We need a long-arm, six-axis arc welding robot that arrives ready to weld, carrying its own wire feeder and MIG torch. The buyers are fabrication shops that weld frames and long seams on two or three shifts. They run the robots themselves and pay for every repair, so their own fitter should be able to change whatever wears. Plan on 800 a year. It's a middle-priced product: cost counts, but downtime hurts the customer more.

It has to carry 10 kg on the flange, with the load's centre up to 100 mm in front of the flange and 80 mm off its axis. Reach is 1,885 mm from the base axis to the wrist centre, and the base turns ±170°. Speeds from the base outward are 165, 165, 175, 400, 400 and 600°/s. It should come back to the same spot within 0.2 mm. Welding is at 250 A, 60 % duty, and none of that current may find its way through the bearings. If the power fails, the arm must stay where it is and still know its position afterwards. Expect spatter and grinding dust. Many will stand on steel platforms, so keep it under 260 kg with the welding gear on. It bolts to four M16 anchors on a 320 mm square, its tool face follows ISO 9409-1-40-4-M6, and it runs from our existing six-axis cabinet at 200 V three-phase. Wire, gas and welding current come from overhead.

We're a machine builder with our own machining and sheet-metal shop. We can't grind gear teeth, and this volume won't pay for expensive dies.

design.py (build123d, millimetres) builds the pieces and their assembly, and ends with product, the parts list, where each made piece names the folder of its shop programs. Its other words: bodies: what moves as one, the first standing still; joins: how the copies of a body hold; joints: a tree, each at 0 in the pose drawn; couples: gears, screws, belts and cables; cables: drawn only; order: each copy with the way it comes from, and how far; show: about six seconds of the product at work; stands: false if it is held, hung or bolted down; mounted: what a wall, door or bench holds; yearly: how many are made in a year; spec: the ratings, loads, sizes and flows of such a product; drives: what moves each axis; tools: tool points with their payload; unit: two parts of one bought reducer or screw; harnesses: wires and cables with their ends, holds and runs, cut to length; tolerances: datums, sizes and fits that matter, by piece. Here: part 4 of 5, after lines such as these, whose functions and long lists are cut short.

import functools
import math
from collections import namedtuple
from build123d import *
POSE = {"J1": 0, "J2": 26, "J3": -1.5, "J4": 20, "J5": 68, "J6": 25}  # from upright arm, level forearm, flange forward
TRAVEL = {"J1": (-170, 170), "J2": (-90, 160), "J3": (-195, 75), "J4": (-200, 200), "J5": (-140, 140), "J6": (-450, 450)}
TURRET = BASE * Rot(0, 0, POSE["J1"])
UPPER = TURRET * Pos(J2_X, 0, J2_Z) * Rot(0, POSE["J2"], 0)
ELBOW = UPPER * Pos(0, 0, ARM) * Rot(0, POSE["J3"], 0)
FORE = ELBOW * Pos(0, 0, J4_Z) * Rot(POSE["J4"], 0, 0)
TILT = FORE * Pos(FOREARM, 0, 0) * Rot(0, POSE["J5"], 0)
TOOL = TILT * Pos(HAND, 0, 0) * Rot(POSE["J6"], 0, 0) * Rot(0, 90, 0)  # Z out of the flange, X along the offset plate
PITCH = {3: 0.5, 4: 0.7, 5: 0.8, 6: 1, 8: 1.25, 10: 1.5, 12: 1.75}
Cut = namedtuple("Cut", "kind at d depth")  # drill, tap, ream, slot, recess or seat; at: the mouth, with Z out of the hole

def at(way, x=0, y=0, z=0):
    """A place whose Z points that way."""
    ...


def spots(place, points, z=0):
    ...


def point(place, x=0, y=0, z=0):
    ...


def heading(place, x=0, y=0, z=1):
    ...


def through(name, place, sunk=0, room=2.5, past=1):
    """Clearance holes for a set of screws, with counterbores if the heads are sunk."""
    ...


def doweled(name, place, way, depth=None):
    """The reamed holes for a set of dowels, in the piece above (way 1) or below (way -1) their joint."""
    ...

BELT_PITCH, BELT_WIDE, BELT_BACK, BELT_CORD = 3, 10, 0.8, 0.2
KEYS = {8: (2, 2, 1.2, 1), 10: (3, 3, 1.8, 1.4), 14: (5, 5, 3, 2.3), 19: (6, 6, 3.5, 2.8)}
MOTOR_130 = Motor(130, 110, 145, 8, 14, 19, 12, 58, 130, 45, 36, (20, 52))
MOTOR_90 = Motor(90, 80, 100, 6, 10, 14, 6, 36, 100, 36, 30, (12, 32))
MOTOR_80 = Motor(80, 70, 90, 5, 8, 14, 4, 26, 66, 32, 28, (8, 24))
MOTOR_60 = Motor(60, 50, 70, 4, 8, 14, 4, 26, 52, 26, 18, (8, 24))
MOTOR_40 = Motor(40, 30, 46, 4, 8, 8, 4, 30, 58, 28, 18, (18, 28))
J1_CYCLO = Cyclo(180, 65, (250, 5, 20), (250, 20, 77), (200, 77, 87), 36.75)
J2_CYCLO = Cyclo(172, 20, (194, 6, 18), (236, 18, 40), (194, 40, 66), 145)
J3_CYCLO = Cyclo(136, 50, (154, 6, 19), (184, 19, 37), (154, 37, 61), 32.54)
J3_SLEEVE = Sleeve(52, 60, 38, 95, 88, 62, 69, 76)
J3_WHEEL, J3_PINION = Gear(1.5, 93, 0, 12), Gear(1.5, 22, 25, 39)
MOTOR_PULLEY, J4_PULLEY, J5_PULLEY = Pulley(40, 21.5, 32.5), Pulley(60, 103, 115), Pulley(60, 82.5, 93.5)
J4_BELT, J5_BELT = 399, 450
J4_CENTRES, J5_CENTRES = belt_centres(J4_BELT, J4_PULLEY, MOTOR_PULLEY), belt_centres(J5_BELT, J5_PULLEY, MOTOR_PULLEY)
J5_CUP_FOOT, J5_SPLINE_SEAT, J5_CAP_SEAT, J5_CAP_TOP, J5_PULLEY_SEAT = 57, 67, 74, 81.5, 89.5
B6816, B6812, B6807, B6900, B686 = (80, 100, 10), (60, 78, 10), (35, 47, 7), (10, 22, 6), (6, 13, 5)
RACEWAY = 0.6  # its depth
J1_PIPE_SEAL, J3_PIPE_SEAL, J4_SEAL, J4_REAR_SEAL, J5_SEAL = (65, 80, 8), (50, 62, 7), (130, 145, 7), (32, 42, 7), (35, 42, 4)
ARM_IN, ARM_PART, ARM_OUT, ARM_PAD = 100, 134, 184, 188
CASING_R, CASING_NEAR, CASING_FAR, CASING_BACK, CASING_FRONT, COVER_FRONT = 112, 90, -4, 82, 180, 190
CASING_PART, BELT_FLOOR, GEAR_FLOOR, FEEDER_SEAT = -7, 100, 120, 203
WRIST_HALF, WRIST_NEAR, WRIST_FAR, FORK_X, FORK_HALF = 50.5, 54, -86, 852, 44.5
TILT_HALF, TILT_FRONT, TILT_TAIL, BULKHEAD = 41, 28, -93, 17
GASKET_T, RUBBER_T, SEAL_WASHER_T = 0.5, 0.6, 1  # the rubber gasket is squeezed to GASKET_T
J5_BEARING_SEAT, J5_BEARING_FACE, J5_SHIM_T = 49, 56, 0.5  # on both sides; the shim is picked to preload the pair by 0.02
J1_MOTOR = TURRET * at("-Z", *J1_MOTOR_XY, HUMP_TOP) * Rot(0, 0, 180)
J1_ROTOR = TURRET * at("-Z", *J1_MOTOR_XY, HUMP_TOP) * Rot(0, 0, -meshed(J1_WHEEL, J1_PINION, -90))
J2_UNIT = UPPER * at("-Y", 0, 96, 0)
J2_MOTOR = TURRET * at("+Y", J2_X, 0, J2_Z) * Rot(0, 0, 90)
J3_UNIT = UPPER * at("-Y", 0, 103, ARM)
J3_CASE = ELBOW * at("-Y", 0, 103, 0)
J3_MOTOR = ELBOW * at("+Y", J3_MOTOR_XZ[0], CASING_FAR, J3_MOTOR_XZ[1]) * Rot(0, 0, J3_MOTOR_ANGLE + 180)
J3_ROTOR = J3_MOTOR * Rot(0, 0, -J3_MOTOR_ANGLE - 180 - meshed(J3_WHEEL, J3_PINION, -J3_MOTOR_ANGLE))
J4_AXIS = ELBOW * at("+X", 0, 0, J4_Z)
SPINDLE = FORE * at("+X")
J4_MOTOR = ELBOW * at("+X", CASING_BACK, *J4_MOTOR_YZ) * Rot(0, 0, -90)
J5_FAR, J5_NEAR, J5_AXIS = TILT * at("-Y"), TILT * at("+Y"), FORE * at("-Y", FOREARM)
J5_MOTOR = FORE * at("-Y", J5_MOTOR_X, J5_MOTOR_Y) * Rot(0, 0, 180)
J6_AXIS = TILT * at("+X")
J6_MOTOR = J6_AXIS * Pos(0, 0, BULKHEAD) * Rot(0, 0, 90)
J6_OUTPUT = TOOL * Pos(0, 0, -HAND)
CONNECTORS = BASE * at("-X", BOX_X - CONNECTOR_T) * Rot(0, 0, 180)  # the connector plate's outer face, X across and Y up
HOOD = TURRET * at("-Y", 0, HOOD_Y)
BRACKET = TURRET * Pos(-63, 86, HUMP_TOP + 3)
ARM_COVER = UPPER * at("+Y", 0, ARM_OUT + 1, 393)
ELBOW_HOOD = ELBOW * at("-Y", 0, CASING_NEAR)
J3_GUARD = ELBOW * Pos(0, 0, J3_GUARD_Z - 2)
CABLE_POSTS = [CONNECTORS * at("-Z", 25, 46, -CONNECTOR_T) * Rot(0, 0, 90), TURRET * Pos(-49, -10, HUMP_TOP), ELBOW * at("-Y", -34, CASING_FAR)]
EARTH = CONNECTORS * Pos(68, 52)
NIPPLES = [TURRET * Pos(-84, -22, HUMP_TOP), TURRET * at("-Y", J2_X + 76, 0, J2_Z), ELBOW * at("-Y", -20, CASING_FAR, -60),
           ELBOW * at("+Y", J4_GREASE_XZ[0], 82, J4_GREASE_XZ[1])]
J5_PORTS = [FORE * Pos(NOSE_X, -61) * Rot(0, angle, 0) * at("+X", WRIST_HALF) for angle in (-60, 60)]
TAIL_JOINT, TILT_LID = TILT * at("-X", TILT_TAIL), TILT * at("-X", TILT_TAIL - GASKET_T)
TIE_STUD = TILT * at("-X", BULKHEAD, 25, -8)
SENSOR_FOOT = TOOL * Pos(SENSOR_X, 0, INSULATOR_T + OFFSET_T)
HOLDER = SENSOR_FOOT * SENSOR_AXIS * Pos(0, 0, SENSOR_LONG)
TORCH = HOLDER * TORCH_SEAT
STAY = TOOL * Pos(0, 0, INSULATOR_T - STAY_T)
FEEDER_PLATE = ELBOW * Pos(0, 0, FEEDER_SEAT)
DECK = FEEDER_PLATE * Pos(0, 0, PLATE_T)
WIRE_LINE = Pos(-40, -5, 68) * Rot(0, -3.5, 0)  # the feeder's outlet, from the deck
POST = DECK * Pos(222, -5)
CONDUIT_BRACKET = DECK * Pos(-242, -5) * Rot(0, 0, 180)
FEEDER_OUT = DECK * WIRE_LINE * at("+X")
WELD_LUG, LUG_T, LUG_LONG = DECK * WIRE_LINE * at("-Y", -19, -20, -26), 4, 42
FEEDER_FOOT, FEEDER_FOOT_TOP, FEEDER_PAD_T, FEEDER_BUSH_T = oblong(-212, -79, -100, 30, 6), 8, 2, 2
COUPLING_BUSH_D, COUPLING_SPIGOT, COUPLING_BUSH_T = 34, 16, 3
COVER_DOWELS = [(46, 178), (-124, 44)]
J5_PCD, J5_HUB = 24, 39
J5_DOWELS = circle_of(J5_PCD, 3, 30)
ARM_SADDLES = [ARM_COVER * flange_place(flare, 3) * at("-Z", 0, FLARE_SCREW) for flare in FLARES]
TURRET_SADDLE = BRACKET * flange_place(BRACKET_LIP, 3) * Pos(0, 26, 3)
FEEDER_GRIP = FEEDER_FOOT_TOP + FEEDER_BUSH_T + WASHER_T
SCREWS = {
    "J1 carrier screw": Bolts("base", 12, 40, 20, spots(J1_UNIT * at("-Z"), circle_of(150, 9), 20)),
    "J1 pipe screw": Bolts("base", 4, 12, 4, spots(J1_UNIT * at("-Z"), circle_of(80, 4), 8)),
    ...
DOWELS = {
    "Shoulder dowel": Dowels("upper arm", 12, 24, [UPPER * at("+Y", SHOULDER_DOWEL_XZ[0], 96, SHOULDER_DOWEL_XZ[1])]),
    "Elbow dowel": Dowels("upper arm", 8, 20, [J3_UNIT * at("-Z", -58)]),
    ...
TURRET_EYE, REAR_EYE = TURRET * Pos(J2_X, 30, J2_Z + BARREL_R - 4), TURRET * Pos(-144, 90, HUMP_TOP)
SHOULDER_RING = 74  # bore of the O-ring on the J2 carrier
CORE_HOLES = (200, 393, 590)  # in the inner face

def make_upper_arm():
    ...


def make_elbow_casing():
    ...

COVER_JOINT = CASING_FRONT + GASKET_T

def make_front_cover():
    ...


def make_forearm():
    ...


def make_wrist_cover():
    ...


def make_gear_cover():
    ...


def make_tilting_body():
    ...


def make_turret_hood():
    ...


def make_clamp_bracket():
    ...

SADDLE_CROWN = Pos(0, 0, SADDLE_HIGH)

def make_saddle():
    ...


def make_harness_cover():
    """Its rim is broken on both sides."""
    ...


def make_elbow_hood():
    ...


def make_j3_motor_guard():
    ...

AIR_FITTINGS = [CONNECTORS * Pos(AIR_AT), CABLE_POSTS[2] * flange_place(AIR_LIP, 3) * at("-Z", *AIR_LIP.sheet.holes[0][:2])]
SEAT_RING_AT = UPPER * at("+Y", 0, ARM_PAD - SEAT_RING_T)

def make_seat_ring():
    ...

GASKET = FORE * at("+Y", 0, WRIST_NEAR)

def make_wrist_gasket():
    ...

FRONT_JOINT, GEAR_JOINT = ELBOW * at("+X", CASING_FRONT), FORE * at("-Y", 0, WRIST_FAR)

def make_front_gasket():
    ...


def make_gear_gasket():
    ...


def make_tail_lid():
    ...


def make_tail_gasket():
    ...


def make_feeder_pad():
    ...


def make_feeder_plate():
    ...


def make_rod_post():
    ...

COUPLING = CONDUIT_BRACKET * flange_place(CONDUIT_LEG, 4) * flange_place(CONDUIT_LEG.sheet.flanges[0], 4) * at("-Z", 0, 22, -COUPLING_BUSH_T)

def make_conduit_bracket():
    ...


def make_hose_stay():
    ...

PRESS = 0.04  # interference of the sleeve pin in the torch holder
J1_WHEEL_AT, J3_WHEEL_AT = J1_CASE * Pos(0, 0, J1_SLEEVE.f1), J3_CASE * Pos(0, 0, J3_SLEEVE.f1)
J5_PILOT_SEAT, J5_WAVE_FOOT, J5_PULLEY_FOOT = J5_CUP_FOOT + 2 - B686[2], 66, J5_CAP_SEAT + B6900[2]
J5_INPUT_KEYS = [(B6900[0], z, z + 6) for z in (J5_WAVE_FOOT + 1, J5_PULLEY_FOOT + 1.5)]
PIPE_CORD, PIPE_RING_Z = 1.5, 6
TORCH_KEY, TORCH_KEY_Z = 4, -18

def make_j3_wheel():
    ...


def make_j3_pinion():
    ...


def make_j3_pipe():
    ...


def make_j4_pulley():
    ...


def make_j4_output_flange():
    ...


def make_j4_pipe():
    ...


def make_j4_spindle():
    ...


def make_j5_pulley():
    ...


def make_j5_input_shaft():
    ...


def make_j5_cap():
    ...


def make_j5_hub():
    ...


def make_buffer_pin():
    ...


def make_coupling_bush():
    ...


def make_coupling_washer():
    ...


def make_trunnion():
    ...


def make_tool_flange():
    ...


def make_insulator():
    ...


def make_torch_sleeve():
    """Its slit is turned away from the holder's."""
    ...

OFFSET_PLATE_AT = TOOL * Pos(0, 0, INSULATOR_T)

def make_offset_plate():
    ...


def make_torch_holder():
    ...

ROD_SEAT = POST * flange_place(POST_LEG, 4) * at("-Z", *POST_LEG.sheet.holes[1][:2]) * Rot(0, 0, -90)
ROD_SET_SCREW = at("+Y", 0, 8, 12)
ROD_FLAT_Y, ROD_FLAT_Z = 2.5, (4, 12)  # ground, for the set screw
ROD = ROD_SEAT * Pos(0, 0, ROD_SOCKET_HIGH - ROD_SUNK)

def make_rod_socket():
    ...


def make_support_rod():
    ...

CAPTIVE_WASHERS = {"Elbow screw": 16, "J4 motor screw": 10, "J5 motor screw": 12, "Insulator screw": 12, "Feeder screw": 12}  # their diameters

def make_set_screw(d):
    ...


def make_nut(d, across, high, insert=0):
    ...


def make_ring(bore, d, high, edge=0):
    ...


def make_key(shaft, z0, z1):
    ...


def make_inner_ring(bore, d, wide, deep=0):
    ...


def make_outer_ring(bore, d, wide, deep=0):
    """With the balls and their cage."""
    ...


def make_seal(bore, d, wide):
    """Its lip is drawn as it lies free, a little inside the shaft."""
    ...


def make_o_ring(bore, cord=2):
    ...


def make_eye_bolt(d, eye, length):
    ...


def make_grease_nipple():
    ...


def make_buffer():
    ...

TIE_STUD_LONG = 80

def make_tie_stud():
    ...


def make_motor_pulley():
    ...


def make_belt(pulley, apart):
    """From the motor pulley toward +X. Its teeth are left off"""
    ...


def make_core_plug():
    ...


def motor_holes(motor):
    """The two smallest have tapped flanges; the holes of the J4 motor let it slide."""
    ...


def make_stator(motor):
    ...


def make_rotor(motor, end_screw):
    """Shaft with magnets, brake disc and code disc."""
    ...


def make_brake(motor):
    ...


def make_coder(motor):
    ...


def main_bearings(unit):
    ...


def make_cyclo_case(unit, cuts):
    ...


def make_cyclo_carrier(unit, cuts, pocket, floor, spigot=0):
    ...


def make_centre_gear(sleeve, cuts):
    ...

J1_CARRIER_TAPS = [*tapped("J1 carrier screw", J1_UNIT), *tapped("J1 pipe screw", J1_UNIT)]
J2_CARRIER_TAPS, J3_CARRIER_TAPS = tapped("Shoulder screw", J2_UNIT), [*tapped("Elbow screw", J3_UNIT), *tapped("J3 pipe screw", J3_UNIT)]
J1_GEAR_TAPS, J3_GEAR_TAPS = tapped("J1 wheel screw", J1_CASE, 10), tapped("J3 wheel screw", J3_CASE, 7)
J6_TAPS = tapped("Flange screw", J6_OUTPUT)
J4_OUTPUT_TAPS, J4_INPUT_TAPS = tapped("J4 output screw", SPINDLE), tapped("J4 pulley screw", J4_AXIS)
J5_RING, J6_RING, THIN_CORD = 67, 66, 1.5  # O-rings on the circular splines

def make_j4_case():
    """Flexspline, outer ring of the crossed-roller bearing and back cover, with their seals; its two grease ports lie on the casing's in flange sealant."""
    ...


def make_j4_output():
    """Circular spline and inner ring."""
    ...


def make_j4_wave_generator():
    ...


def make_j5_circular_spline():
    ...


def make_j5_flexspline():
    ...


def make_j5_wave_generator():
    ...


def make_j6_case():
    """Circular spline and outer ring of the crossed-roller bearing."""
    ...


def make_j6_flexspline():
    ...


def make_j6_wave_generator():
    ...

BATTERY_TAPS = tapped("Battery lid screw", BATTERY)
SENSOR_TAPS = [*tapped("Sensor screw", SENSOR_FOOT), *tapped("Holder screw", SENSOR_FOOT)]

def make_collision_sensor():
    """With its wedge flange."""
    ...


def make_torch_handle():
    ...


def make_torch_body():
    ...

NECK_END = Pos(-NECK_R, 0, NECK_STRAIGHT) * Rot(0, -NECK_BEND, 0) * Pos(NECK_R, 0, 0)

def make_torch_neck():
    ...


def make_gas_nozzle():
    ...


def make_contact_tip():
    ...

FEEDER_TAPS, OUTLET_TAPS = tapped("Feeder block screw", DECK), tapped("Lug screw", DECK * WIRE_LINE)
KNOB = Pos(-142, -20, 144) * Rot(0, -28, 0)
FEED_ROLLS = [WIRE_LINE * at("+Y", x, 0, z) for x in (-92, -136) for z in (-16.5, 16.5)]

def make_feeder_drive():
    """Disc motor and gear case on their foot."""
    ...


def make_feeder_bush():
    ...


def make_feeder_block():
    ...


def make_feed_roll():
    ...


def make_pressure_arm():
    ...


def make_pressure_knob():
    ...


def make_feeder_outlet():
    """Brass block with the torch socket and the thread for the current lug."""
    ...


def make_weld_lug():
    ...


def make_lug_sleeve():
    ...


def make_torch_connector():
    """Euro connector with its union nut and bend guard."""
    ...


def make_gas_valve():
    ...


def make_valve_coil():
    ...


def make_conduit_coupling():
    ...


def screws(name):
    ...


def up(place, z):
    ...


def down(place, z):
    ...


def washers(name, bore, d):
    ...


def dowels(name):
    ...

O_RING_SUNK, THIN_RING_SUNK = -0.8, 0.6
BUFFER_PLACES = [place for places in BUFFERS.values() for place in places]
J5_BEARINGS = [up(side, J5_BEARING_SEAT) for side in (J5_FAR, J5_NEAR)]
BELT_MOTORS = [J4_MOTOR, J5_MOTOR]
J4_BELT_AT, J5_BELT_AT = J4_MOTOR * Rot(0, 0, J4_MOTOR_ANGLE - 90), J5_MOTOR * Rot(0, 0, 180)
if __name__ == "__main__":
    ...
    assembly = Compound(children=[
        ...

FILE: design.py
        HOOD * make_turret_hood(),  # Turret hood-1
        BRACKET * make_clamp_bracket(),  # Clamp bracket-1
        *[place * SADDLE_CROWN * make_saddle() for place in (TURRET_SADDLE, *ARM_SADDLES)],  # Saddle
        *[down(spot, -6) * make_nut(5, 8, 4.7, 1.5) for name in ("Turret saddle screw", "Arm saddle screw") for spot in SCREWS[name].spots],  # Saddle nut
        TURRET_EYE * make_eye_bolt(10, 25, 17),  # Lifting eye-1
        REAR_EYE * make_eye_bolt(10, 25, 17),  # Small eye-1
        UPPER * make_upper_arm(),  # Upper arm-1
        SEAT_RING_AT * make_seat_ring(),  # Seat ring-1
        *dowels("Shoulder dowel"),  # Shoulder dowel
        *dowels("Elbow dowel"),  # Elbow dowel
        up(J2_UNIT, O_RING_SUNK) * make_o_ring(SHOULDER_RING),  # Shoulder O-ring-1
        *[UPPER * at("-Y", 0, ARM_IN, z) * make_core_plug() for z in CORE_HOLES],  # Core plug
        ARM_COVER * make_harness_cover(),  # Harness cover-1
        J3_UNIT * make_cyclo_carrier(J3_CYCLO, [*J3_CARRIER_TAPS, *doweled("Elbow dowel", J3_UNIT, -1)], J3_SLEEVE.d, J3_SLEEVE.z0),  # J3 carrier-1
        J3_CASE * make_cyclo_case(J3_CYCLO, through("J3 case screw", J3_CASE)),  # J3 case-1
        *[up(J3_CASE, z) * make_ring(J3_CYCLO.carrier - 10, J3_CYCLO.carrier + 10, 10) for z in main_bearings(J3_CYCLO)],  # J3 main bearing
        up(J3_CASE, J3_CYCLO.nose[1]) * make_seal(J3_CYCLO.carrier, J3_CYCLO.carrier + 12, 6),  # J3 output seal-1
        up(J3_CASE, J3_CYCLO.flange[2] + O_RING_SUNK) * make_o_ring(J3_CYCLO.spigot[0] + 2),  # J3 case O-ring-1
        J3_CASE * make_centre_gear(J3_SLEEVE, J3_GEAR_TAPS),  # J3 centre gear-1
        J3_WHEEL_AT * make_j3_wheel(),  # J3 wheel-1
        J3_UNIT * make_j3_pipe(),  # J3 pipe-1
        up(J3_UNIT, PIPE_RING_Z) * make_o_ring(J3_CYCLO.bore - 3, PIPE_CORD),  # J3 pipe O-ring-1
        up(J3_CASE, 85) * make_inner_ring(*B6812, RACEWAY),  # J3 gear bearing inner-1
        up(J3_CASE, 85) * make_outer_ring(*B6812, RACEWAY),  # J3 gear bearing outer-1
        down(J3_CASE, 104) * make_seal(*J3_PIPE_SEAL),  # J3 pipe seal-1
        ELBOW * make_elbow_casing(),  # Elbow casing-1
        J3_MOTOR * make_stator(MOTOR_90),  # J3 stator-1
        J3_ROTOR * make_rotor(MOTOR_90, 5),  # J3 rotor-1
        J3_MOTOR * make_brake(MOTOR_90),  # J3 brake-1
        J3_MOTOR * make_coder(MOTOR_90),  # J3 encoder-1
        up(J3_MOTOR, O_RING_SUNK) * make_o_ring(MOTOR_90.spigot + 3),  # J3 motor O-ring-1
        J3_ROTOR * make_key(MOTOR_90.shaft, *MOTOR_90.key),  # J3 motor key-1
        J3_ROTOR * make_j3_pinion(),  # J3 pinion-1
        up(J3_ROTOR, J3_PINION.z1) * make_ring(5.3, 18, 2),  # J3 pinion washer-1
        J3_GUARD * make_j3_motor_guard(),  # J3 motor guard-1
        ELBOW_HOOD * make_elbow_hood(),  # Elbow hood-1
        *[place * make_buffer() for place in BUFFER_PLACES],  # Buffer
        *[place * make_buffer_pin() for place in BUFFER_PLACES],  # Buffer pin
        *[place * make_grease_nipple() for place in NIPPLES],  # Grease nipple
        J4_MOTOR * make_stator(MOTOR_80),  # J4 stator-1
        J4_MOTOR * make_rotor(MOTOR_80, 5),  # J4 rotor-1
        J4_MOTOR * make_brake(MOTOR_80),  # J4 brake-1
        J4_MOTOR * make_coder(MOTOR_80),  # J4 encoder-1
        *[place * make_key(MOTOR_80.shaft, *MOTOR_80.key) for place in BELT_MOTORS],  # Motor pulley key
        *[place * make_motor_pulley() for place in BELT_MOTORS],  # Motor pulley
        *[washer for axis in ("J4", "J5") for washer in washers(f"{axis} shaft screw", 5.3, 18)],  # Motor pulley washer
        J4_BELT_AT * make_belt(J4_PULLEY, J4_CENTRES),  # J4 belt-1
        J4_AXIS * make_j4_pulley(),  # J4 pulley-1
        J4_AXIS * make_j4_case(),  # J4 case-1
        J4_AXIS * make_j4_wave_generator(),  # J4 wave generator-1
        SPINDLE * make_j4_output(),  # J4 output-1
        SPINDLE * make_j4_output_flange(),  # J4 output flange-1
        SPINDLE * make_j4_pipe(),  # J4 pipe-1
        FRONT_JOINT * make_front_gasket(),  # Front gasket-1
        ELBOW * make_front_cover(),  # Front cover-1
        *[place * make_ring(0, 5, 14, 0.5) for place in spots(ELBOW * at("+X"), COVER_DOWELS, CASING_FRONT - 9)],  # Front cover dowel
        up(J4_AXIS, COVER_JOINT) * make_seal(*J4_SEAL),  # J4 output seal-1
        up(J4_AXIS, BELT_FLOOR - 9) * make_seal(*J4_REAR_SEAL),  # J4 rear seal-1
        SPINDLE * make_j4_spindle(),  # J4 spindle-1
        *dowels("Tube dowel"),  # Tube dowel
        FORE * make_forearm(),  # Forearm-1
        up(GASKET, (GASKET_T - RUBBER_T) / 2) * make_wrist_gasket(),  # Wrist gasket-1
        FORE * make_wrist_cover(),  # Wrist cover-1
        GEAR_JOINT * make_gear_gasket(),  # Gear gasket-1
        FORE * make_gear_cover(),  # Gear cover-1
        J5_MOTOR * make_stator(MOTOR_60),  # J5 stator-1
        J5_MOTOR * make_rotor(MOTOR_60, 5),  # J5 rotor-1
        J5_MOTOR * make_brake(MOTOR_60),  # J5 brake-1
        J5_MOTOR * make_coder(MOTOR_60),  # J5 encoder-1
        J5_BELT_AT * make_belt(J5_PULLEY, J5_CENTRES),  # J5 belt-1
        J5_AXIS * make_j5_pulley(),  # J5 pulley-1
        *washers("J5 pulley screw", 4.3, 16),  # J5 pulley washer
        J5_AXIS * make_j5_input_shaft(),  # J5 input shaft-1
        *[up(J5_AXIS, z0) * make_key(shaft, 0, z1 - z0) for shaft, z0, z1 in J5_INPUT_KEYS],  # J5 input key
        J5_AXIS * make_j5_wave_generator(),  # J5 wave generator-1
        J5_AXIS * make_j5_circular_spline(),  # J5 circular spline-1
        J5_FAR * make_j5_flexspline(),  # J5 flexspline-1
        *[up(J5_AXIS, z) * make_o_ring(J5_RING, THIN_CORD) for z in (J5_SPLINE_SEAT + THIN_RING_SUNK, J5_CAP_SEAT - THIN_RING_SUNK)],  # J5 O-ring
        J5_AXIS * make_j5_cap(),  # J5 cap-1
        up(J5_AXIS, J5_CAP_SEAT) * make_inner_ring(*B6900),  # J5 shaft bearing inner-1
        up(J5_AXIS, J5_CAP_SEAT) * make_outer_ring(*B6900),  # J5 shaft bearing outer-1
        up(J5_AXIS, J5_PILOT_SEAT) * make_inner_ring(*B686),  # J5 pilot bearing inner-1
        up(J5_FAR, J5_PILOT_SEAT) * make_outer_ring(*B686),  # J5 pilot bearing outer-1
        *[up(port, -2) * make_set_screw(5) for port in J5_PORTS],  # J5 grease plug
        *[place * make_inner_ring(*B6807, RACEWAY) for place in J5_BEARINGS],  # J5 bearing inner
        *[place * make_outer_ring(*B6807, RACEWAY) for place in J5_BEARINGS],  # J5 bearing outer
        *[up(side, FORK_HALF) * make_seal(*J5_SEAL) for side in (J5_FAR, J5_NEAR)],  # J5 output seal
        J5_FAR * make_j5_hub(),  # J5 hub-1
        *[place * make_ring(0, 4, 28, 0.4) for place in spots(J5_FAR, J5_DOWELS, J5_HUB - 6)],  # J5 hub dowel
        up(J5_NEAR, J5_BEARING_FACE) * make_ring(35.1, 38.8, J5_SHIM_T),  # J5 shim-1
        J5_NEAR * make_trunnion(),  # Trunnion-1
        TILT * make_tilting_body(),  # Tilting body-1
        TILT_LID * make_tail_lid(),  # Tail lid-1
        up(TAIL_JOINT, (GASKET_T - RUBBER_T) / 2) * make_tail_gasket(),  # Tail gasket-1
        TIE_STUD * make_tie_stud(),  # Tie stud-1
        J6_MOTOR * make_stator(MOTOR_40),  # J6 stator-1
        J6_MOTOR * make_rotor(MOTOR_40, 3),  # J6 rotor-1
        J6_MOTOR * make_brake(MOTOR_40),  # J6 brake-1
        J6_MOTOR * make_coder(MOTOR_40),  # J6 encoder-1
        J6_MOTOR * make_key(MOTOR_40.shaft, *MOTOR_40.key),  # J6 motor key-1
        up(J6_MOTOR, O_RING_SUNK) * make_o_ring(MOTOR_40.spigot + 3),  # J6 motor O-ring-1
        *washers("J6 motor screw", 4.2, 8),  # J6 seal washer
        up(J6_AXIS, TILT_FRONT + THIN_RING_SUNK) * make_o_ring(J6_RING, THIN_CORD),  # J6 case O-ring-1
        J6_AXIS * make_j6_case(),  # J6 case-1
        down(J6_AXIS, 79) * make_seal(56, 62, 5),  # J6 output seal-1
        J6_OUTPUT * make_j6_flexspline(),  # J6 flexspline-1
        up(J6_MOTOR, -BULKHEAD) * make_j6_wave_generator(),  # J6 wave generator-1
        TOOL * make_tool_flange(),  # Tool flange-1
        TOOL * Pos(20, 0, -7) * make_ring(0, 6, 12, 0.6),  # Tool dowel-1
        TOOL * make_insulator(),  # Insulator-1
        OFFSET_PLATE_AT * make_offset_plate(),  # Offset plate-1
        STAY * make_hose_stay(),  # Hose stay-1
        SENSOR_FOOT * make_collision_sensor(),  # Collision sensor-1
        HOLDER * make_torch_holder(),  # Torch holder-1
        TORCH * make_torch_sleeve(),  # Torch sleeve-1
        TORCH * at("+Y", 0, 17) * make_ring(0, TORCH_KEY + PRESS, 12, 0.4),  # Sleeve pin-1
        *dowels("Plate dowel"),  # Plate dowel
        *dowels("Sensor dowel"),  # Sensor dowel
        *dowels("Holder dowel"),  # Holder dowel
        TORCH * make_torch_handle(),  # Torch handle-1
        TORCH * make_torch_body(),  # Torch body-1
        TORCH * make_torch_neck(),  # Torch neck-1
        TORCH * NECK_END * make_gas_nozzle(),  # Gas nozzle-1
        TORCH * NECK_END * make_contact_tip(),  # Contact tip-1
        FEEDER_PLATE * make_feeder_plate(),  # Feeder plate-1
        DECK * make_feeder_pad(),  # Feeder pad-1
        *[up(spot, FEEDER_FOOT_TOP - FEEDER_GRIP) * make_feeder_bush() for spot in SCREWS["Feeder screw"].spots],  # Feeder bush
        DECK * make_feeder_drive(),  # Feeder drive-1
        DECK * make_feeder_block(),  # Feeder block-1
        *[DECK * place * make_feed_roll() for place in FEED_ROLLS],  # Feed roll
        DECK * make_pressure_arm(),  # Pressure arm-1
        DECK * KNOB * make_pressure_knob(),  # Pressure knob-1
        DECK * WIRE_LINE * make_feeder_outlet(),  # Feeder outlet-1
        WELD_LUG * make_weld_lug(),  # Weld lug-1
        WELD_LUG * at("-Y", 0, 0, LUG_T) * make_lug_sleeve(),  # Lug sleeve-1
        FEEDER_OUT * make_torch_connector(),  # Torch connector-1
        DECK * make_gas_valve(),  # Gas valve-1
        DECK * make_valve_coil(),  # Valve coil-1
        POST * make_rod_post(),  # Rod post-1
        ROD * make_support_rod(),  # Support rod-1
        ROD_SEAT * make_rod_socket(),  # Rod socket-1
        up(ROD_SEAT * ROD_SET_SCREW, ROD_FLAT_Y - 2) * make_set_screw(5),  # Rod set screw-1
        down(ROD_SEAT, -4) * make_nut(10, 16, 8.4),  # Rod nut-1
        CONDUIT_BRACKET * make_conduit_bracket(),  # Conduit bracket-1
        COUPLING * make_conduit_coupling(),  # Conduit coupling-1
        up(COUPLING, -COUPLING_BUSH_T) * make_coupling_bush(),  # Coupling bush-1
        down(COUPLING, -4 - COUPLING_BUSH_T) * make_coupling_washer(),  # Coupling washer-1
        down(COUPLING, -4 - 2 * COUPLING_BUSH_T) * make_nut(12, 18, 6),  # Coupling nut-1
        *screws("J1 carrier screw"),  # J1 carrier screw
        *screws("J1 pipe screw"),  # J1 pipe screw
        *screws("Connector plate screw"),  # Connector plate screw
        *screws("Socket screw"),  # Socket screw
        *screws("Battery box screw"),  # Battery box screw
        *screws("Battery lid screw"),  # Battery lid screw
        *screws("Earth screw"),  # Earth screw
        *screws("Base earth screw"),  # Base earth screw
        *screws("Arm earth screw"),  # Arm earth screw
        *screws("Stop block screw"),  # Stop block screw
        *screws("Base post screw"),  # Base post screw
        *screws("Turret post screw"),  # Turret post screw
        *screws("Elbow post screw"),  # Elbow post screw
        *screws("Turret tie screw"),  # Turret tie screw
        *screws("Elbow tie screw"),  # Elbow tie screw
        *screws("Wrist tie screw"),  # Wrist tie screw
        *screws("Supply tie screw"),  # Supply tie screw
        *screws("Bracket tie screw"),  # Bracket tie screw
        *screws("J1 wheel screw"),  # J1 wheel screw
        *screws("Deck screw"),  # Deck screw
        *screws("J1 case screw"),  # J1 case screw
        *screws("J1 buffer screw"),  # J1 buffer screw
        *screws("Housing plug"),  # Housing plug
        *screws("J1 motor screw"),  # J1 motor screw
        *screws("J1 pinion screw"),  # J1 pinion screw
        *screws("J2 case screw"),  # J2 case screw
        *screws("J2 motor screw"),  # J2 motor screw
        *screws("J2 pinion screw"),  # J2 pinion screw
        *screws("J2 guard screw"),  # J2 guard screw
        *screws("Bracket screw"),  # Bracket screw
        *screws("Turret saddle screw"),  # Turret saddle screw
        *screws("Shoulder screw"),  # Shoulder screw
        *screws("Shoulder plug"),  # Shoulder plug
        *screws("Grease outlet plug"),  # Grease outlet plug
        *screws("J1 outlet plug"),  # J1 outlet plug
        *screws("Elbow outlet plug"),  # Elbow outlet plug
        *screws("J2 buffer screw"),  # J2 buffer screw
        *screws("Elbow screw"),  # Elbow screw
        *screws("Elbow plug"),  # Elbow plug
        *screws("Arm cover screw"),  # Arm cover screw
        *screws("Arm saddle screw"),  # Arm saddle screw
        *screws("J3 pipe screw"),  # J3 pipe screw
        *screws("J3 wheel screw"),  # J3 wheel screw
        *screws("J3 case screw"),  # J3 case screw
        *screws("J3 motor screw"),  # J3 motor screw
        *screws("J3 pinion screw"),  # J3 pinion screw
        *screws("J3 guard screw"),  # J3 guard screw
        *screws("Buffer screw"),  # Buffer screw
        *screws("Elbow hood screw"),  # Elbow hood screw
        *screws("J4 motor screw"),  # J4 motor screw
        *screws("J4 shaft screw"),  # J4 shaft screw
        *screws("J4 pulley screw"),  # J4 pulley screw
        *screws("J4 case screw"),  # J4 case screw
        *screws("J4 output screw"),  # J4 output screw
        *screws("Front cover screw"),  # Front cover screw
        *screws("Spindle screw"),  # Spindle screw
        *screws("Tube screw"),  # Tube screw
        *screws("J5 motor screw"),  # J5 motor screw
        *screws("J5 shaft screw"),  # J5 shaft screw
        *screws("J5 pulley screw"),  # J5 pulley screw
        *screws("J5 cap screw"),  # J5 cap screw
        *screws("Gear cover screw"),  # Gear cover screw
        *screws("Wrist cover screw"),  # Wrist cover screw
        *screws("Wrist ear screw"),  # Wrist ear screw
        *screws("J5 hub screw"),  # J5 hub screw
        *screws("Trunnion screw"),  # Trunnion screw
        *screws("J6 motor screw"),  # J6 motor screw
        *screws("Wave generator screw"),  # Wave generator screw
        *screws("J6 case screw"),  # J6 case screw
        *screws("Tail lid screw"),  # Tail lid screw
        *screws("Flange screw"),  # Flange screw
        *screws("Insulator screw"),  # Insulator screw
        *screws("Offset plate screw"),  # Offset plate screw
        *screws("Sensor screw"),  # Sensor screw
        *screws("Stay screw"),  # Stay screw
        *screws("Holder screw"),  # Holder screw
        *screws("Torch clamp screw"),  # Torch clamp screw
        *screws("Feeder plate screw"),  # Feeder plate screw
        *screws("Feeder screw"),  # Feeder screw
        *screws("Feeder block screw"),  # Feeder block screw
        *screws("Lug screw"),  # Lug screw
        *screws("Gas valve screw"),  # Gas valve screw
        *screws("Post screw"),  # Post screw
        *screws("Conduit bracket screw"),  # Conduit bracket screw
    ])


# ================================================================ product
YELLOW, RED = "#f0cd1e paint", "#c0202a plastic"
IRON, ALLOY, GEAR_STEEL, SHEET = "cast iron", "aluminium A356", "case-hardening steel 16MnCr5", "steel DC01"
J1_REDUCER = "hollow cycloidal reducer, RV-100C size, ratio 36.75, 980 N m"
J2_REDUCER = "cycloidal reducer, RV-110E size, ratio 145, 1078 N m"
J3_REDUCER = "hollow cycloidal reducer, 184 mm, ratio 32.54, 410 N m"
J4_REDUCER = "hollow-shaft strain wave reducer with crossed-roller bearing, size 32, ratio 50, 99 N m, tilting moment 580 N m"
J5_REDUCER = "flat strain wave component set, size 25, ratio 50, 38 N m mean, 69 N m peak"
J6_REDUCER = "strain wave reducer with crossed-roller bearing, size 20, ratio 50"
FEEDER, TORCH_UNIT, NECK_UNIT = "four-roll wire feed unit 42 V 100 W", "robot MIG torch body 350 A", "MIG swan neck with tip and nozzle"
GAS_VALVE, CONNECTOR_SET = "gas solenoid valve 24 V 6 W", "modular heavy-duty connector set, size 10B, 250 V, 8 poles 16 A, 28 poles 10 A and a leading earth contact"
MOTORS = {"Main": ("2.7 kW 9 N m 4000 rpm, 90 V brake 20 N m", 9600), "J3": ("1.2 kW 4 N m 5000 rpm, 90 V brake 8 N m", 4600),
          "J4": ("500 W 1.3 N m 5000 rpm, 90 V brake 2.4 N m", 2600), "J5": ("250 W 0.64 N m 5000 rpm, 90 V brake 1.3 N m", 1200),
          "J6": ("200 W 0.4 N m 5000 rpm, 90 V brake 0.6 N m", 700)}


def each(name, count=1):
    return [f"{name}-{k + 1}" for k in range(count)]


def ones(names):
    """Copies from a list with commas; a name without a number is the first copy."""
    return [name if name[-2] == "-" else name + "-1" for name in names.split(", ")]


def made(names, material, finish):
    return {name: {"folder": name.lower().replace(" ", "_"), "material": material, "finish": finish} for name in names.split(", ")}


def thread(d, pitch, z0, z1, male=False, place=Location()):
    return {"male": male, "d": d, "pitch": pitch, "from": point(place, z=z0), "to": point(place, z=z1)}


def unit(name, finish="steel", grams=None, taps=(), threads=(), material="steel"):
    threads = [*threads, *(thread(cut.d, PITCH[cut.d], 0, -cut.depth, place=cut.at) for cut in taps)]
    return {"bought": name, "finish": finish, "material": material, **({"grams": grams} if grams else {}), **({"threads": threads} if threads else {})}


def motor_pieces(axis, motor, end_screw):
    name, grams = f"AC servo motor 200 V {MOTORS[axis][0]}, absolute encoder", MOTORS[axis][1]
    return {f"{axis} stator": unit(name, "black paint", round(0.55 * grams), motor_holes(motor) if motor.side <= 60 else ()),
            f"{axis} rotor": unit(name, "steel", round(0.25 * grams), [Cut("tap", Pos(0, 0, motor.reach), end_screw, 18)]),
            f"{axis} brake": unit(name, "black paint", round(0.16 * grams)),
            f"{axis} encoder": unit(name, RED, round(0.04 * grams), material="PBT-GF30")}


def bearing_pieces(name, number, sizes=None, grams=0):
    if not sizes:
        return {f"{name} {part}": {"bought": f"BEARING {number}"} for part in ("inner", "outer")}
    return {f"{name} {part}": unit("ball bearing {} {}x{}x{}".format(number, *sizes), grams=round(grams * share)) for part, share in (("inner", 0.35), ("outer", 0.65))}


def seal_piece(sizes):
    return unit("radial shaft seal {}x{}x{} NBR".format(*sizes), "black rubber", material="rubber NBR")


def screw_piece(name):
    _, d, length, grip, *_ = SCREWS[name]
    if name in CAPTIVE_WASHERS:
        return unit(f"socket cap screw M{d}x{length} with captive washer, ISO 10644", "blackened steel", threads=[thread(d, PITCH[d], 3 - grip, -length, True)])
    return {"bought": f"ISO4762 M{d}x{length}", "finish": "blackened steel"}


def key_piece(shaft, z0, z1):
    return unit(f"parallel key DIN 6885 A {KEYS[shaft][0]}x{KEYS[shaft][1]}x{z1 - z0:g}")


def screw_copies(name):
    return each(name, len(SCREWS[name].spots))


def dowel_copies(name):
    return each(name, len(DOWELS[name].spots))


def put(names, side=None, travel=60):
    """They come from the side that the Z of that place points to."""
    return {"put": [names] if names[0] == "@" else ones(names) if isinstance(names, str) else names, **({"from": heading(side), "travel": travel} if side else {})}


def tighten(*names, further=3):
    return [put(screw_copies(name), SCREWS[name].spots[0], SCREWS[name].length + further) for name in names]


def group(name, steps, side, travel):
    return [{"group": name, "steps": steps}, put("@" + name, side, travel)]


def motor_copies(axis, k=1):
    return [f"{axis} {part}-{k}" for part in ("stator", "rotor", "brake", "encoder")]


def rings(name, k=1):
    return [f"{name} inner-{k}", f"{name} outer-{k}"]


def hinge(name, on, moves, place):
    travel = {"range": [end - POSE[name] for end in TRAVEL[name]]} if name in TRAVEL else {}
    return {"name": name, "type": "hinge", "on": on, "moves": moves, "at": point(place), "axis": heading(place), **travel}


def spur(follows, drive, pinion, wheel, between):
    return {"follows": follows, "drive": drive, "ratio": -wheel.teeth / pinion.teeth, "between": ones(between)}


def belted(axis, k, place, side, travel):
    """The belt is hung on the motor pulley, and both go onto the shaft together."""
    hung = {"put": [f"{axis} belt-1"], "path": [[-110 * v for v in heading(place, 1, 0, 0)], [20 * v for v in heading(place)]]}
    return [*group(f"{axis} belt", [put(f"Motor pulley-{k}"), hung], side, travel), put(f"Motor pulley washer-{k}", side, travel), *tighten(f"{axis} shaft screw")]


def centre_gear_steps(axis, side):
    """The gear stands on the press table to take its bearing, and goes into the reducer with it."""
    return group(f"{axis} centre gear", [put(f"{axis} centre gear"), put(f"{axis} wheel", side), *tighten(f"{axis} wheel screw"),
                                         put(rings(f"{axis} gear bearing"), side, 20)], side, 60)


def buffer_steps(k, side):
    return group(f"buffer {k}", [put(f"Buffer pin-{k}"), put(f"Buffer-{k}", side, 20)], side, 40)


def pressed(host, names):
    return [[name, host + "-1", "press"] for name in ones(names)]


def many(name, count):
    return ", ".join(each(name, count))


BODIES = {
    "base": "Base, Connector plate, Socket, Socket-2, Plug, Plug-2, Battery box, Battery lid, Cell, Cell-2, Cell-3, Cell-4, J1 carrier, J1 pipe, "
            "J1 pipe O-ring, Earth nut, Earth washer, Earth washer-2, Air fitting, Air fitting nut, Cable post, Stop block",
    "turret": "Turret, J1 case, J1 main bearing, J1 main bearing-2, J1 output seal, J1 case O-ring, J1 gear bearing outer, J1 pipe seal, "
              "Main stator, Main brake, Main encoder, Main motor O-ring, Main stator-2, Main brake-2, Main encoder-2, Main motor O-ring-2, "
              "J2 case, J2 main bearing, J2 main bearing-2, J2 output seal, J2 case O-ring, J2 motor guard, Turret hood, Clamp bracket, Buffer-2, Buffer pin-2, "
              "Saddle, Saddle nut, Saddle nut-2, Lifting eye, Small eye, Cable post-2, Tie mount, Tie mount-6, Grease nipple, Grease nipple-2",
    "J1 centre gear": "J1 centre gear, J1 wheel, J1 gear bearing inner",
    "J1 rotor": "Main rotor, Main motor key, J1 pinion, J1 pinion washer",
    "J2 rotor": "Main rotor-2, Main motor key-2, J2 input gear",
    "upper arm": "Upper arm, J2 carrier, J3 carrier, J3 pipe, Core plug, Core plug-2, Core plug-3, Harness cover, Saddle-2, Saddle-3, "
                 "Saddle nut-3, Saddle nut-4, Saddle nut-5, Saddle nut-6, Shoulder O-ring, J3 pipe O-ring, Seat ring, Earth washer-3, "
                 "Buffer-3, Buffer pin-3, Buffer-4, Buffer pin-4",
    "elbow": "Elbow casing, J3 case, J3 main bearing, J3 main bearing-2, J3 output seal, J3 case O-ring, J3 gear bearing outer, J3 pipe seal, "
             "J3 stator, J3 brake, J3 encoder, J3 motor O-ring, J3 motor guard, Elbow hood, Buffer, Buffer pin, J4 stator, J4 brake, J4 encoder, "
             "J4 case, J4 belt, Front cover, Front cover dowel, Front cover dowel-2, Front gasket, "
             "J4 output seal, J4 rear seal, Feeder plate, Feeder pad, Feeder drive, Feeder block, Feed roll, "
             "Feed roll-2, Feed roll-3, Feed roll-4, Pressure arm, Pressure knob, Feeder outlet, Torch connector, Gas valve, Valve coil, Rod post, "
             "Support rod, Rod socket, Rod nut, Conduit bracket, Conduit coupling, Coupling nut, Elbow cable post, Air fitting-2, Air fitting nut-2, "
             "Tie mount-2, Tie mount-5, Tie mount-7, Tie mount-8, Tie mount-9, Grease nipple-3, Grease nipple-4, Rod set screw, Weld lug, Lug sleeve, "
             "Coupling bush, Coupling washer, " + many("Feeder bush", 4),
    "J3 centre gear": "J3 centre gear, J3 wheel, J3 gear bearing inner",
    "J3 rotor": "J3 rotor, J3 motor key, J3 pinion, J3 pinion washer",
    "J4 rotor": "J4 rotor, Motor pulley, Motor pulley key, Motor pulley washer",
    "J4 input": "J4 wave generator, J4 pulley",
    "forearm": "Forearm, J4 spindle, J4 output, J4 output flange, J4 pipe, Wrist cover, Gear cover, J5 stator, J5 brake, J5 encoder, J5 belt, "
               "J5 circular spline, J5 O-ring, J5 O-ring-2, J5 cap, J5 shaft bearing outer, J5 bearing outer, J5 bearing outer-2, J5 output seal, J5 output seal-2, "
               "J5 grease plug, J5 grease plug-2, Tie mount-3, Tie mount-4, Wrist gasket, Gear gasket",
    "J5 rotor": "J5 rotor, Motor pulley-2, Motor pulley key-2, Motor pulley washer-2",
    "J5 input": "J5 input shaft, J5 wave generator, J5 pulley, J5 pulley washer, J5 input key, J5 input key-2, J5 shaft bearing inner, J5 pilot bearing inner",
    "wrist": "Tilting body, Tail lid, Tail gasket, Tie stud, J5 hub, J5 flexspline, J5 pilot bearing outer, Trunnion, J5 shim, J5 bearing inner, J5 bearing inner-2, "
             "J6 stator, J6 brake, J6 encoder, J6 case, J6 output seal, J6 motor O-ring, J6 case O-ring, " + many("J5 hub dowel", 3) + ", " + many("J6 seal washer", 4),
    "J6 rotor": "J6 rotor, J6 motor key, J6 wave generator",
    "flange": "J6 flexspline, Tool flange, Tool dowel, Insulator, Offset plate, Hose stay, Collision sensor, Torch holder, Torch sleeve, Sleeve pin, "
              "Torch handle, Torch body, Torch neck, Gas nozzle, Contact tip",
}
ABOVE, BELOW, BACK = TURRET * at("+Z"), TURRET * at("-Z"), at("-Z")
NEAR, FAR, AHEAD, BEHIND = TURRET * at("+Y"), TURRET * at("-Y"), J4_AXIS, J4_AXIS * BACK

ORDER = [
    put("Base"), put("Stop block", ABOVE), *tighten("Stop block screw"), put("Earth washer-2", BELOW, 20), *tighten("Base earth screw"),
    *group("turret", [
        put("Turret"), put("J1 pipe seal", BELOW, 90),
        *group("J1 reducer", [
            put("J1 case, J1 carrier, J1 main bearing, J1 main bearing-2, J1 output seal"),
            put("J1 case O-ring", ABOVE, 80), *centre_gear_steps("J1", ABOVE)], BELOW, 90),
        *tighten("J1 case screw", "Deck screw"), *group("J1 pipe", [put("J1 pipe"), put("J1 pipe O-ring", ABOVE, 160)], BELOW, 180),
        *tighten("J1 pipe screw"), *buffer_steps(2, BELOW), *tighten("J1 buffer screw", "Housing plug")], ABOVE, 90),
    *tighten("J1 carrier screw"),
    *group("J1 motor", [
        put(motor_copies("Main")), put("Main motor O-ring", J1_MOTOR, 70), put("Main motor key", J1_ROTOR * at("+X"), 20), put("J1 pinion", J1_MOTOR),
        put("J1 pinion washer", J1_MOTOR), *tighten("J1 pinion screw")], ABOVE, 360),
    *tighten("J1 motor screw"),
    *group("J2 reducer", [
        put("J2 case, J2 carrier, J2 input gear, J2 main bearing, J2 main bearing-2, J2 output seal"), put("Shoulder dowel", NEAR, 20),
        put("J2 case O-ring", FAR)], NEAR, 140),
    *tighten("J2 case screw"),
    *group("J2 motor", [put(motor_copies("Main", 2)), put("Main motor O-ring-2", NEAR, 70), put("Main motor key-2", J2_MOTOR * at("+X"), 20)], FAR, 260),
    *tighten("J2 motor screw", "J2 pinion screw"),
    put("Lifting eye, Small eye", ABOVE), put("Grease nipple", ABOVE, 20), put("Grease nipple-2", FAR, 20), *tighten("J1 outlet plug"),
    *group("upper arm", [
        put("Upper arm"), put(each("Core plug", 3), FAR, 20), put("Shoulder O-ring", FAR, 20), *buffer_steps(3, FAR), *buffer_steps(4, FAR),
        put("Earth washer-3", NEAR), *tighten("J2 buffer screw", "Arm earth screw")], NEAR, 60),
    put("Seat ring", NEAR, 20),
    *tighten("Shoulder screw", "Shoulder plug", "Grease outlet plug", "Elbow plug"),
    *group("elbow", [
        put("Elbow casing"), put("J3 pipe seal", NEAR, 110),
        *group("J3 reducer", [
            put("J3 case, J3 carrier, J3 main bearing, J3 main bearing-2, J3 output seal"),
            put("Elbow dowel", NEAR, 20), put("J3 case O-ring", FAR, 80), *centre_gear_steps("J3", FAR)], NEAR, 100),
        *tighten("J3 case screw"), *group("J3 pipe", [put("J3 pipe"), put("J3 pipe O-ring", FAR, 110)], NEAR, 120), *tighten("J3 pipe screw"),
        *buffer_steps(1, NEAR), *tighten("Buffer screw"), put("Grease nipple-3", FAR, 20), put("Grease nipple-4", NEAR),
        put("Elbow outlet plug", FAR, 20), put("Elbow outlet plug-2, Elbow outlet plug-3, Elbow outlet plug-4", BEHIND, 20),
        *group("J3 motor", [
            put(motor_copies("J3")), put("J3 motor O-ring", NEAR), put("J3 motor key", J3_ROTOR * at("+X"), 20), put("J3 pinion", NEAR),
            put("J3 pinion washer", NEAR), *tighten("J3 pinion screw")], FAR, 230),
        *tighten("J3 motor screw")], FAR, 40),
    *tighten("Elbow screw"),
    put("J4 rear seal", AHEAD, 110), *group("J4 motor", [put(motor_copies("J4")), put("Motor pulley key", J4_MOTOR * at("+X"), 20)], BEHIND, 40),
    *tighten("J4 motor screw"), *belted("J4", 1, J4_BELT_AT, AHEAD, 100),
    *group("J4 reducer", [put("J4 case, J4 output, J4 wave generator"), put("J4 pulley", BEHIND, 20), *tighten("J4 pulley screw")], AHEAD, 90),
    *tighten("J4 case screw"), *group("J4 output flange", [put("J4 output flange"), put("J4 pipe", AHEAD, 110)], AHEAD, 110), *tighten("J4 output screw"),
    put(each("Front cover dowel", 2), AHEAD, 20), put("Front gasket", AHEAD, 20),
    *group("front cover", [put("Front cover"), put("J4 output seal", BEHIND, 20)], AHEAD, 20), *tighten("Front cover screw"),

    *group("forearm", [
        put("Forearm"), put("J5 output seal", J5_FAR), put(rings("J5 bearing"), J5_FAR), put("J5 output seal-2", J5_NEAR), put(rings("J5 bearing", 2), J5_NEAR),
        *group("wrist", [
            put("Tilting body"), put("Tie stud", TIE_STUD, 130),
            *group("J6 motor", [put(motor_copies("J6")), put("J6 motor O-ring", J6_AXIS), put("J6 motor key", J6_MOTOR * at("+X"), 20)], J6_AXIS * BACK, 150),
            put(each("J6 seal washer", 4), J6_AXIS, 30), *tighten("J6 motor screw"), put("J6 wave generator", J6_AXIS), *tighten("Wave generator screw"),
            *group("J6 reducer", [put("J6 case, J6 flexspline, J6 output seal"), put("J6 case O-ring", J6_AXIS * BACK, 20)], J6_AXIS, 60), *tighten("J6 case screw"),
            put("Tool flange", TOOL), *tighten("Flange screw"), put("Tool dowel", TOOL)], AHEAD, 140),
        *group("J5 hub", [put("J5 hub"), put(each("J5 hub dowel", 3), J5_FAR, 30), put(rings("J5 pilot bearing"), J5_FAR, 20), put("J5 flexspline", J5_FAR, 20)], J5_FAR, 60),
        *group("trunnion", [put("Trunnion"), put("J5 shim", J5_FAR, 30)], J5_NEAR, 60), *tighten("J5 hub screw", "Trunnion screw"),
        *group("J5 circular spline", [put("J5 circular spline"), put("J5 O-ring", J5_NEAR, 20), put("J5 O-ring-2", J5_FAR, 20)], J5_FAR, 30),
        *group("J5 input", [
            put("J5 input shaft"), put("J5 input key", J5_AXIS * at("+X"), 20), put("J5 wave generator", J5_FAR, 30),
            *group("J5 cap", [put("J5 cap"), put(rings("J5 shaft bearing"), J5_NEAR, 20)], J5_FAR, 30), put("J5 input key-2", J5_AXIS * at("+X"), 50)], J5_FAR, 40),
        *tighten("J5 cap screw"), put("J5 pulley", J5_FAR, 20), put("J5 pulley washer", J5_FAR, 20), *tighten("J5 pulley screw"),
        *[put(f"J5 grease plug-{k + 1}", port, 20) for k, port in enumerate(J5_PORTS)],
        *group("J5 motor", [put(motor_copies("J5")), put("Motor pulley key-2", J5_MOTOR * at("+X"), 20)], J5_NEAR, 150),
        *tighten("J5 motor screw"), *belted("J5", 2, J5_BELT_AT, J5_FAR, 40),
        put("Gear gasket", J5_FAR, 20), put("Gear cover", J5_FAR, 30), *tighten("Gear cover screw"),
        put(dowel_copies("Tube dowel"), BEHIND, 20), put("J4 spindle", BEHIND), *tighten("Tube screw")], AHEAD, 40),
    *[put([screw], AHEAD, 40) for screw in screw_copies("Spindle screw")],
    put("Cable post-2", ABOVE, 280), put("Tie mount", FAR, 30), put("Elbow cable post", FAR, 40), put("Tie mount-2", FAR), put("Tie mount-3, Tie mount-4", J5_NEAR, 110),
    *tighten("Turret post screw", "Turret tie screw", "Elbow post screw", "Elbow tie screw"), *tighten("Wrist tie screw", further=110),
    put("Air fitting-2", AIR_FITTINGS[1], 30), put("Air fitting nut-2", AIR_FITTINGS[1] * BACK, 30),
    put("Turret hood", ABOVE, 280), put("Clamp bracket", NEAR, 80), *tighten("Bracket screw"), put("Tie mount-6", ABOVE, 20), *tighten("Bracket tie screw"),
    # The harnesses go in here, while the base, the arm's channel and the wrist are still open.
    *group("connector plate", [
        put("Connector plate"), put("Cable post", CABLE_POSTS[0]), *tighten("Base post screw", "Earth screw"),
        put("Earth washer", EARTH * BACK, 20), put("Earth nut", EARTH * BACK, 20),
        put("Air fitting", CONNECTORS), put("Air fitting nut", CONNECTORS * BACK, 20),
        put("Socket, Plug", CONNECTORS), put("Socket-2, Plug-2", CONNECTORS), put("Battery box", CONNECTORS, 70),
        *tighten("Socket screw", "Battery box screw"), put(each("Cell", 4), CONNECTORS, 80), put("Battery lid", CONNECTORS),
        *tighten("Battery lid screw")], CONNECTORS, 170),
    *tighten("Connector plate screw"),
    put("Saddle", TURRET_SADDLE), *tighten("Turret saddle screw"),
    put(each("Saddle nut", 2), TURRET_SADDLE * BACK, 10),
    *group("harness cover", [
        put("Harness cover"), put("Saddle-2", ARM_SADDLES[0]), put("Saddle-3", ARM_SADDLES[1]),
        put("Arm saddle screw, Arm saddle screw-2", ARM_SADDLES[0] * BACK), put("Arm saddle screw-3, Arm saddle screw-4", ARM_SADDLES[1] * BACK),
        put("Saddle nut-3, Saddle nut-4", ARM_SADDLES[0], 10), put("Saddle nut-5, Saddle nut-6", ARM_SADDLES[1], 10)], NEAR, 60),
    *tighten("Arm cover screw"),
    put("J2 motor guard", FAR, 240), *tighten("J2 guard screw"), put("J3 motor guard", ELBOW * BACK, 130), *tighten("J3 guard screw"),
    put("Elbow hood", ELBOW, 120), *tighten("Elbow hood screw"),
    put("Tail gasket", TILT_LID), put("Tail lid", TILT_LID), *tighten("Tail lid screw"),
    put("Wrist gasket", J5_NEAR), put("Wrist cover", J5_NEAR), *tighten("Wrist cover screw", "Wrist ear screw"),
    put("Insulator", TOOL), *tighten("Insulator screw"), put(dowel_copies("Plate dowel"), TOOL, 20),
    *group("torch mount", [
        put("Collision sensor"), put(dowel_copies("Sensor dowel"), TOOL * BACK, 20), put(dowel_copies("Holder dowel"), HOLDER, 20),
        put("Offset plate", TOOL * BACK), put("Hose stay", TOOL * BACK), *tighten("Sensor screw", "Stay screw"), put("Torch holder", HOLDER), *tighten("Holder screw"),
        put("Torch sleeve", TORCH), put("Sleeve pin", TORCH * at("+Y"), 20), put("Torch body, Torch handle", TORCH * BACK, 70),
        *tighten("Torch clamp screw")], TOOL, 40),
    *tighten("Offset plate screw"), put("Torch neck, Gas nozzle, Contact tip", TORCH),
    *group("feeder plate", [
        put("Feeder plate"), put("Tie mount-5, Tie mount-8", DECK * BACK), put("Supply tie screw, Supply tie screw-3", DECK * BACK),
        put("Tie mount-7, Tie mount-9", DECK), put("Supply tie screw-2, Supply tie screw-4", DECK)], ELBOW, 60),
    *tighten("Feeder plate screw"), put("Feeder pad", ELBOW),
    put("Feeder drive, Feeder block, Feed roll, Feed roll-2, Feed roll-3, Feed roll-4, Pressure arm, Pressure knob, Feeder outlet", ELBOW),
    put("Gas valve, Valve coil", ELBOW), put("Rod post", ELBOW), put("Conduit bracket", ELBOW),
    *[{"put": [bush], "path": [[8 * v for v in heading(DECK)], [110 * v for v in heading(side)]]} for bush, side in zip(each("Feeder bush", 4), [NEAR, FAR] * 2)],
    *tighten("Feeder screw", further=180), *tighten("Feeder block screw", "Gas valve screw", "Post screw", "Conduit bracket screw"),
    *group("weld lug", [put("Weld lug"), put("Lug sleeve", WELD_LUG * at("-Y"), 30)], WELD_LUG * at("-Y"), 80), *tighten("Lug screw"),
    put("Rod socket", ROD_SEAT, 20), put("Rod nut", ROD_SEAT * BACK, 12),
    put("Torch connector", FEEDER_OUT, 340), put("Coupling bush", COUPLING, 20), put("Coupling washer", COUPLING * BACK, 20),
    put("Conduit coupling", COUPLING), put("Coupling nut", COUPLING * BACK, 20),
    put("Support rod", ROD_SEAT, 20), put("Rod set screw", ROD_SEAT * ROD_SET_SCREW, 10),
]

product = {
    "name": "Six-axis arc welding robot, 10 kg, 1885 mm reach",
    "yearly": 800,
    "pieces": {
        **made("Base, Turret", IRON, YELLOW),
        **made("Upper arm, Elbow casing, Front cover, Forearm, Wrist cover, Gear cover, Tilting body", ALLOY, YELLOW),
        **made("Connector plate", "mild steel S235", YELLOW),
        **made("Stop block, Seat ring", "structural steel S355", YELLOW),
        **made("Turret hood, Clamp bracket, Saddle, J2 motor guard, Harness cover, Elbow hood, J3 motor guard", SHEET, YELLOW),
        **made("Elbow cable post", SHEET, "zinc steel"),
        **made("Cable post, Rod post", "structural steel S355", "zinc steel"),
        **made("Tail lid", "aluminium 6061-T6", YELLOW),
        **made("Conduit bracket", "mild steel S235", "zinc steel"),
        **made("Feeder plate, Offset plate, Hose stay, Torch holder, J4 pulley, J5 pulley, J5 cap", "aluminium 6061-T6", "aluminium"),
        **made("J4 output flange", "aluminium 7075-T6", "aluminium"),
        **made("J1 wheel, J1 pinion, J3 wheel, J3 pinion", GEAR_STEEL, "steel"),
        **made("J1 pipe, J3 pipe, J4 pipe, J5 hub, J5 input shaft, Trunnion, Tool flange", "steel C45", "steel"),
        **made("J4 spindle", "alloy steel 42CrMo4", YELLOW),
        **made("Insulator, Torch sleeve, Feeder pad, Coupling bush, Coupling washer", "phenolic laminate", "#a8805c plastic"),
        **made("Wrist gasket, Tail gasket", "rubber NBR", "black rubber"),
        **made("Front gasket, Gear gasket", "card", "card"),  # oil-proof gasket paper
        **made("Support rod", "spring steel", "blackened steel"),
        **made("Rod socket, Buffer pin", "alloy steel 42CrMo4", "blackened steel"),
        **{name: screw_piece(name) for name in SCREWS},
        "J1 case": unit(J1_REDUCER, "blackened steel", 7600), "J1 carrier": unit(J1_REDUCER, "steel", 9800, J1_CARRIER_TAPS),
        "J1 centre gear": unit(J1_REDUCER, "steel", 1200, J1_GEAR_TAPS), "J1 main bearing": unit(J1_REDUCER, "steel", 420),
        "J1 output seal": unit(J1_REDUCER, "black rubber", 40, material="rubber NBR"),
        "J2 case": unit(J2_REDUCER, "blackened steel", 5200), "J2 carrier": unit(J2_REDUCER, "blackened steel", 10900, J2_CARRIER_TAPS),
        "J2 input gear": unit(J2_REDUCER, "steel", 520), "J2 main bearing": unit(J2_REDUCER, "steel", 380),
        "J2 output seal": unit(J2_REDUCER, "black rubber", 40, material="rubber NBR"),
        "J3 case": unit(J3_REDUCER, "blackened steel", 2500), "J3 carrier": unit(J3_REDUCER, "blackened steel", 5400, J3_CARRIER_TAPS),
        "J3 centre gear": unit(J3_REDUCER, "steel", 520, J3_GEAR_TAPS), "J3 main bearing": unit(J3_REDUCER, "steel", 300),
        "J3 output seal": unit(J3_REDUCER, "black rubber", 30, material="rubber NBR"),
        "J4 case": unit(J4_REDUCER, "blackened steel", 1750), "J4 output": unit(J4_REDUCER, "steel", 2300, J4_OUTPUT_TAPS),
        "J4 wave generator": unit(J4_REDUCER, "steel", 450, J4_INPUT_TAPS),
        "J5 circular spline": unit(J5_REDUCER, "steel", 125), "J5 flexspline": unit(J5_REDUCER, "steel", 35), "J5 wave generator": unit(J5_REDUCER, "steel", 80),
        "J6 case": unit(J6_REDUCER, "blackened steel", 720), "J6 flexspline": unit(J6_REDUCER, "steel", 400, J6_TAPS),
        "J6 wave generator": unit(J6_REDUCER, "steel", 110), "J6 output seal": unit(J6_REDUCER, "black rubber", 5, material="rubber NBR"),
        **motor_pieces("Main", MOTOR_130, 6), **motor_pieces("J3", MOTOR_90, 5), **motor_pieces("J4", MOTOR_80, 5),
        **motor_pieces("J5", MOTOR_60, 5), **motor_pieces("J6", MOTOR_40, 3),
        **bearing_pieces("J1 gear bearing", 6816, B6816, 150), **bearing_pieces("J3 gear bearing", 6812, B6812, 105),
        **bearing_pieces("J5 bearing", "6807-2RS", B6807, 30), **bearing_pieces("J5 shaft bearing", "6900-2RS", B6900, 10), **bearing_pieces("J5 pilot bearing", 686),
        "J1 pipe seal": seal_piece(J1_PIPE_SEAL), "J3 pipe seal": seal_piece(J3_PIPE_SEAL), "J4 output seal": seal_piece(J4_SEAL),
        "J4 rear seal": seal_piece(J4_REAR_SEAL), "J5 output seal": seal_piece(J5_SEAL),
        **{f"{axis} case O-ring": {"bought": f"ORING {cyclo.spigot[0] + 2}x2"} for axis, cyclo in (("J1", J1_CYCLO), ("J2", J2_CYCLO), ("J3", J3_CYCLO))},
        **{f"{axis} motor O-ring": {"bought": f"ORING {motor.spigot + 3}x2"} for axis, motor in (("Main", MOTOR_130), ("J3", MOTOR_90), ("J6", MOTOR_40))},
        **{f"{axis} pipe O-ring": {"bought": f"ORING {cyclo.bore - 3}x{PIPE_CORD}"} for axis, cyclo in (("J1", J1_CYCLO), ("J3", J3_CYCLO))},
        "Shoulder O-ring": {"bought": f"ORING {SHOULDER_RING}x2"},
        "J5 O-ring": {"bought": f"ORING {J5_RING}x{THIN_CORD}"}, "J6 case O-ring": {"bought": f"ORING {J6_RING}x{THIN_CORD}"},
        "J6 seal washer": unit("copper sealing washer DIN 7603 A 4x8x1", "copper", material="copper"),
        **{f"{axis} motor key": key_piece(motor.shaft, *motor.key) for axis, motor in (("Main", MOTOR_130), ("J3", MOTOR_90), ("J6", MOTOR_40))},
        "Motor pulley key": key_piece(MOTOR_80.shaft, *MOTOR_80.key), "J5 input key": key_piece(*J5_INPUT_KEYS[0]),
        "Motor pulley": unit("flanged timing pulley AT3, 40 teeth, bore 14 with keyway", "aluminium", material="aluminium"),
        **{f"{axis} belt": unit(f"timing belt {BELT_WIDE} AT3/{length}, steel cord", "black rubber", material="TPU") for axis, length in (("J4", J4_BELT), ("J5", J5_BELT))},
        "J1 pinion washer": unit("shaft end washer 6.4x24x3"), "J3 pinion washer": unit("shaft end washer 5.3x18x2"),
        "Motor pulley washer": unit("shaft end washer 5.3x18x2"), "J5 pulley washer": unit("shaft end washer 4.3x16x1.5"),
        "J5 shim": unit("bearing shim 35x39, picked from 0.3 to 0.7"),
        "Earth washer": unit("toothed lock washer DIN 6798 A 6.4", "zinc steel"),
        "J5 grease plug": {"bought": "ISO4026 M5x6", "finish": "blackened steel"}, "Rod set screw": {"bought": "ISO4026 M5x6"}, "Earth nut": {"bought": "ISO4032 M6"},
        "Rod nut": {"bought": "ISO4032 M10"}, "Saddle nut": {"bought": "ISO7040 M5"},
        "Coupling nut": {"bought": "ISO4035 M12"},
        "Front cover dowel": {"bought": "ISO2338 5x14"}, "Tool dowel": {"bought": "ISO2338 6x12"}, "J5 hub dowel": {"bought": "ISO2338 4x28"},
        **{name: {"bought": f"ISO2338 {pins.d}x{pins.length}"} for name, pins in DOWELS.items()},
        "Sleeve pin": unit("insulating glass-fibre press-fit pin 4x12", "black plastic", material="PPS-GF40"),
        "Feeder bush": unit("insulating shoulder bush for M6", "black plastic", material="PPS-GF40"),
        "Lug sleeve": unit("adhesive-lined heat-shrink sleeve 24/8", "black plastic", material="HDPE"),
        "Tie stud": unit(f"hexagon spacer stud M4x{TIE_STUD_LONG}", "zinc steel", threads=[thread(4, 0.7, 0, -8, True)]),
        "Lifting eye": unit("eye bolt DIN 580 M10", YELLOW, threads=[thread(10, 1.5, 0, -17, True)]),
        "Small eye": unit("eye bolt DIN 580 M10", "zinc steel", threads=[thread(10, 1.5, 0, -17, True)]),
        "Grease nipple": unit("grease nipple DIN 71412 M6", "zinc steel", threads=[thread(6, 1, 0, -6, True)]),
        "Tie mount": unit("cable tie saddle mount for M3", "black plastic", material="PA6"),
        "Air fitting": unit("push-in bulkhead union for 6 mm tube, M14x1", "nickel", threads=[thread(14, 1, 0, -12, True)], material="brass"),
        "Air fitting nut": unit("bulkhead nut M14x1", "nickel", threads=[thread(14, 1, 0, 4)], material="brass"),
        "Core plug": unit("cup plug DIN 443 50", "zinc steel"),
        "Buffer": unit("urethane buffer sleeve 20x28x17, 90 Shore A", "black plastic", 6, material="TPU"),
        "Socket": unit(CONNECTOR_SET, "aluminium", 220, material="aluminium"), "Plug": unit(CONNECTOR_SET, "#66656a paint", 320, material="aluminium"),
        "Battery box": unit("battery holder for four D cells, 6 V, with 0.5 A fuse", "black plastic", 110, BATTERY_TAPS, material="ABS"),
        "Battery lid": unit("lid of the D cell holder", "black plastic", 25, material="ABS"),
        "Cell": unit("alkaline cell LR20 1.5 V", "zinc steel", 140),
        "Collision sensor": unit("torch collision sensor 24 V with wedge flange", "aluminium", 650, SENSOR_TAPS, material="aluminium"),
        "Torch handle": unit(TORCH_UNIT, "#3a3230 plastic", 220, material="PA6-GF30"),
        "Torch body": unit(TORCH_UNIT, "nickel", 380, threads=[thread(24, 1.5, 22, 30, True)], material="brass"),
        "Torch neck": unit(NECK_UNIT, "nickel", 320, threads=[thread(24, 1.5, 22, 31)], material="brass"),
        "Gas nozzle": unit(NECK_UNIT, "copper", 60, material="copper"), "Contact tip": unit(NECK_UNIT, "copper", 10, material="copper"),
        "Torch connector": unit("Euro torch connector with bend guard", "black plastic", 450, threads=[thread(33, 2, 4, 19)], material="PA6-GF30"),
        "Feeder drive": unit(FEEDER, "aluminium", 2900, FEEDER_TAPS, material="aluminium"), "Feeder block": unit(FEEDER, "black plastic", 400, material="PA6-GF30"),
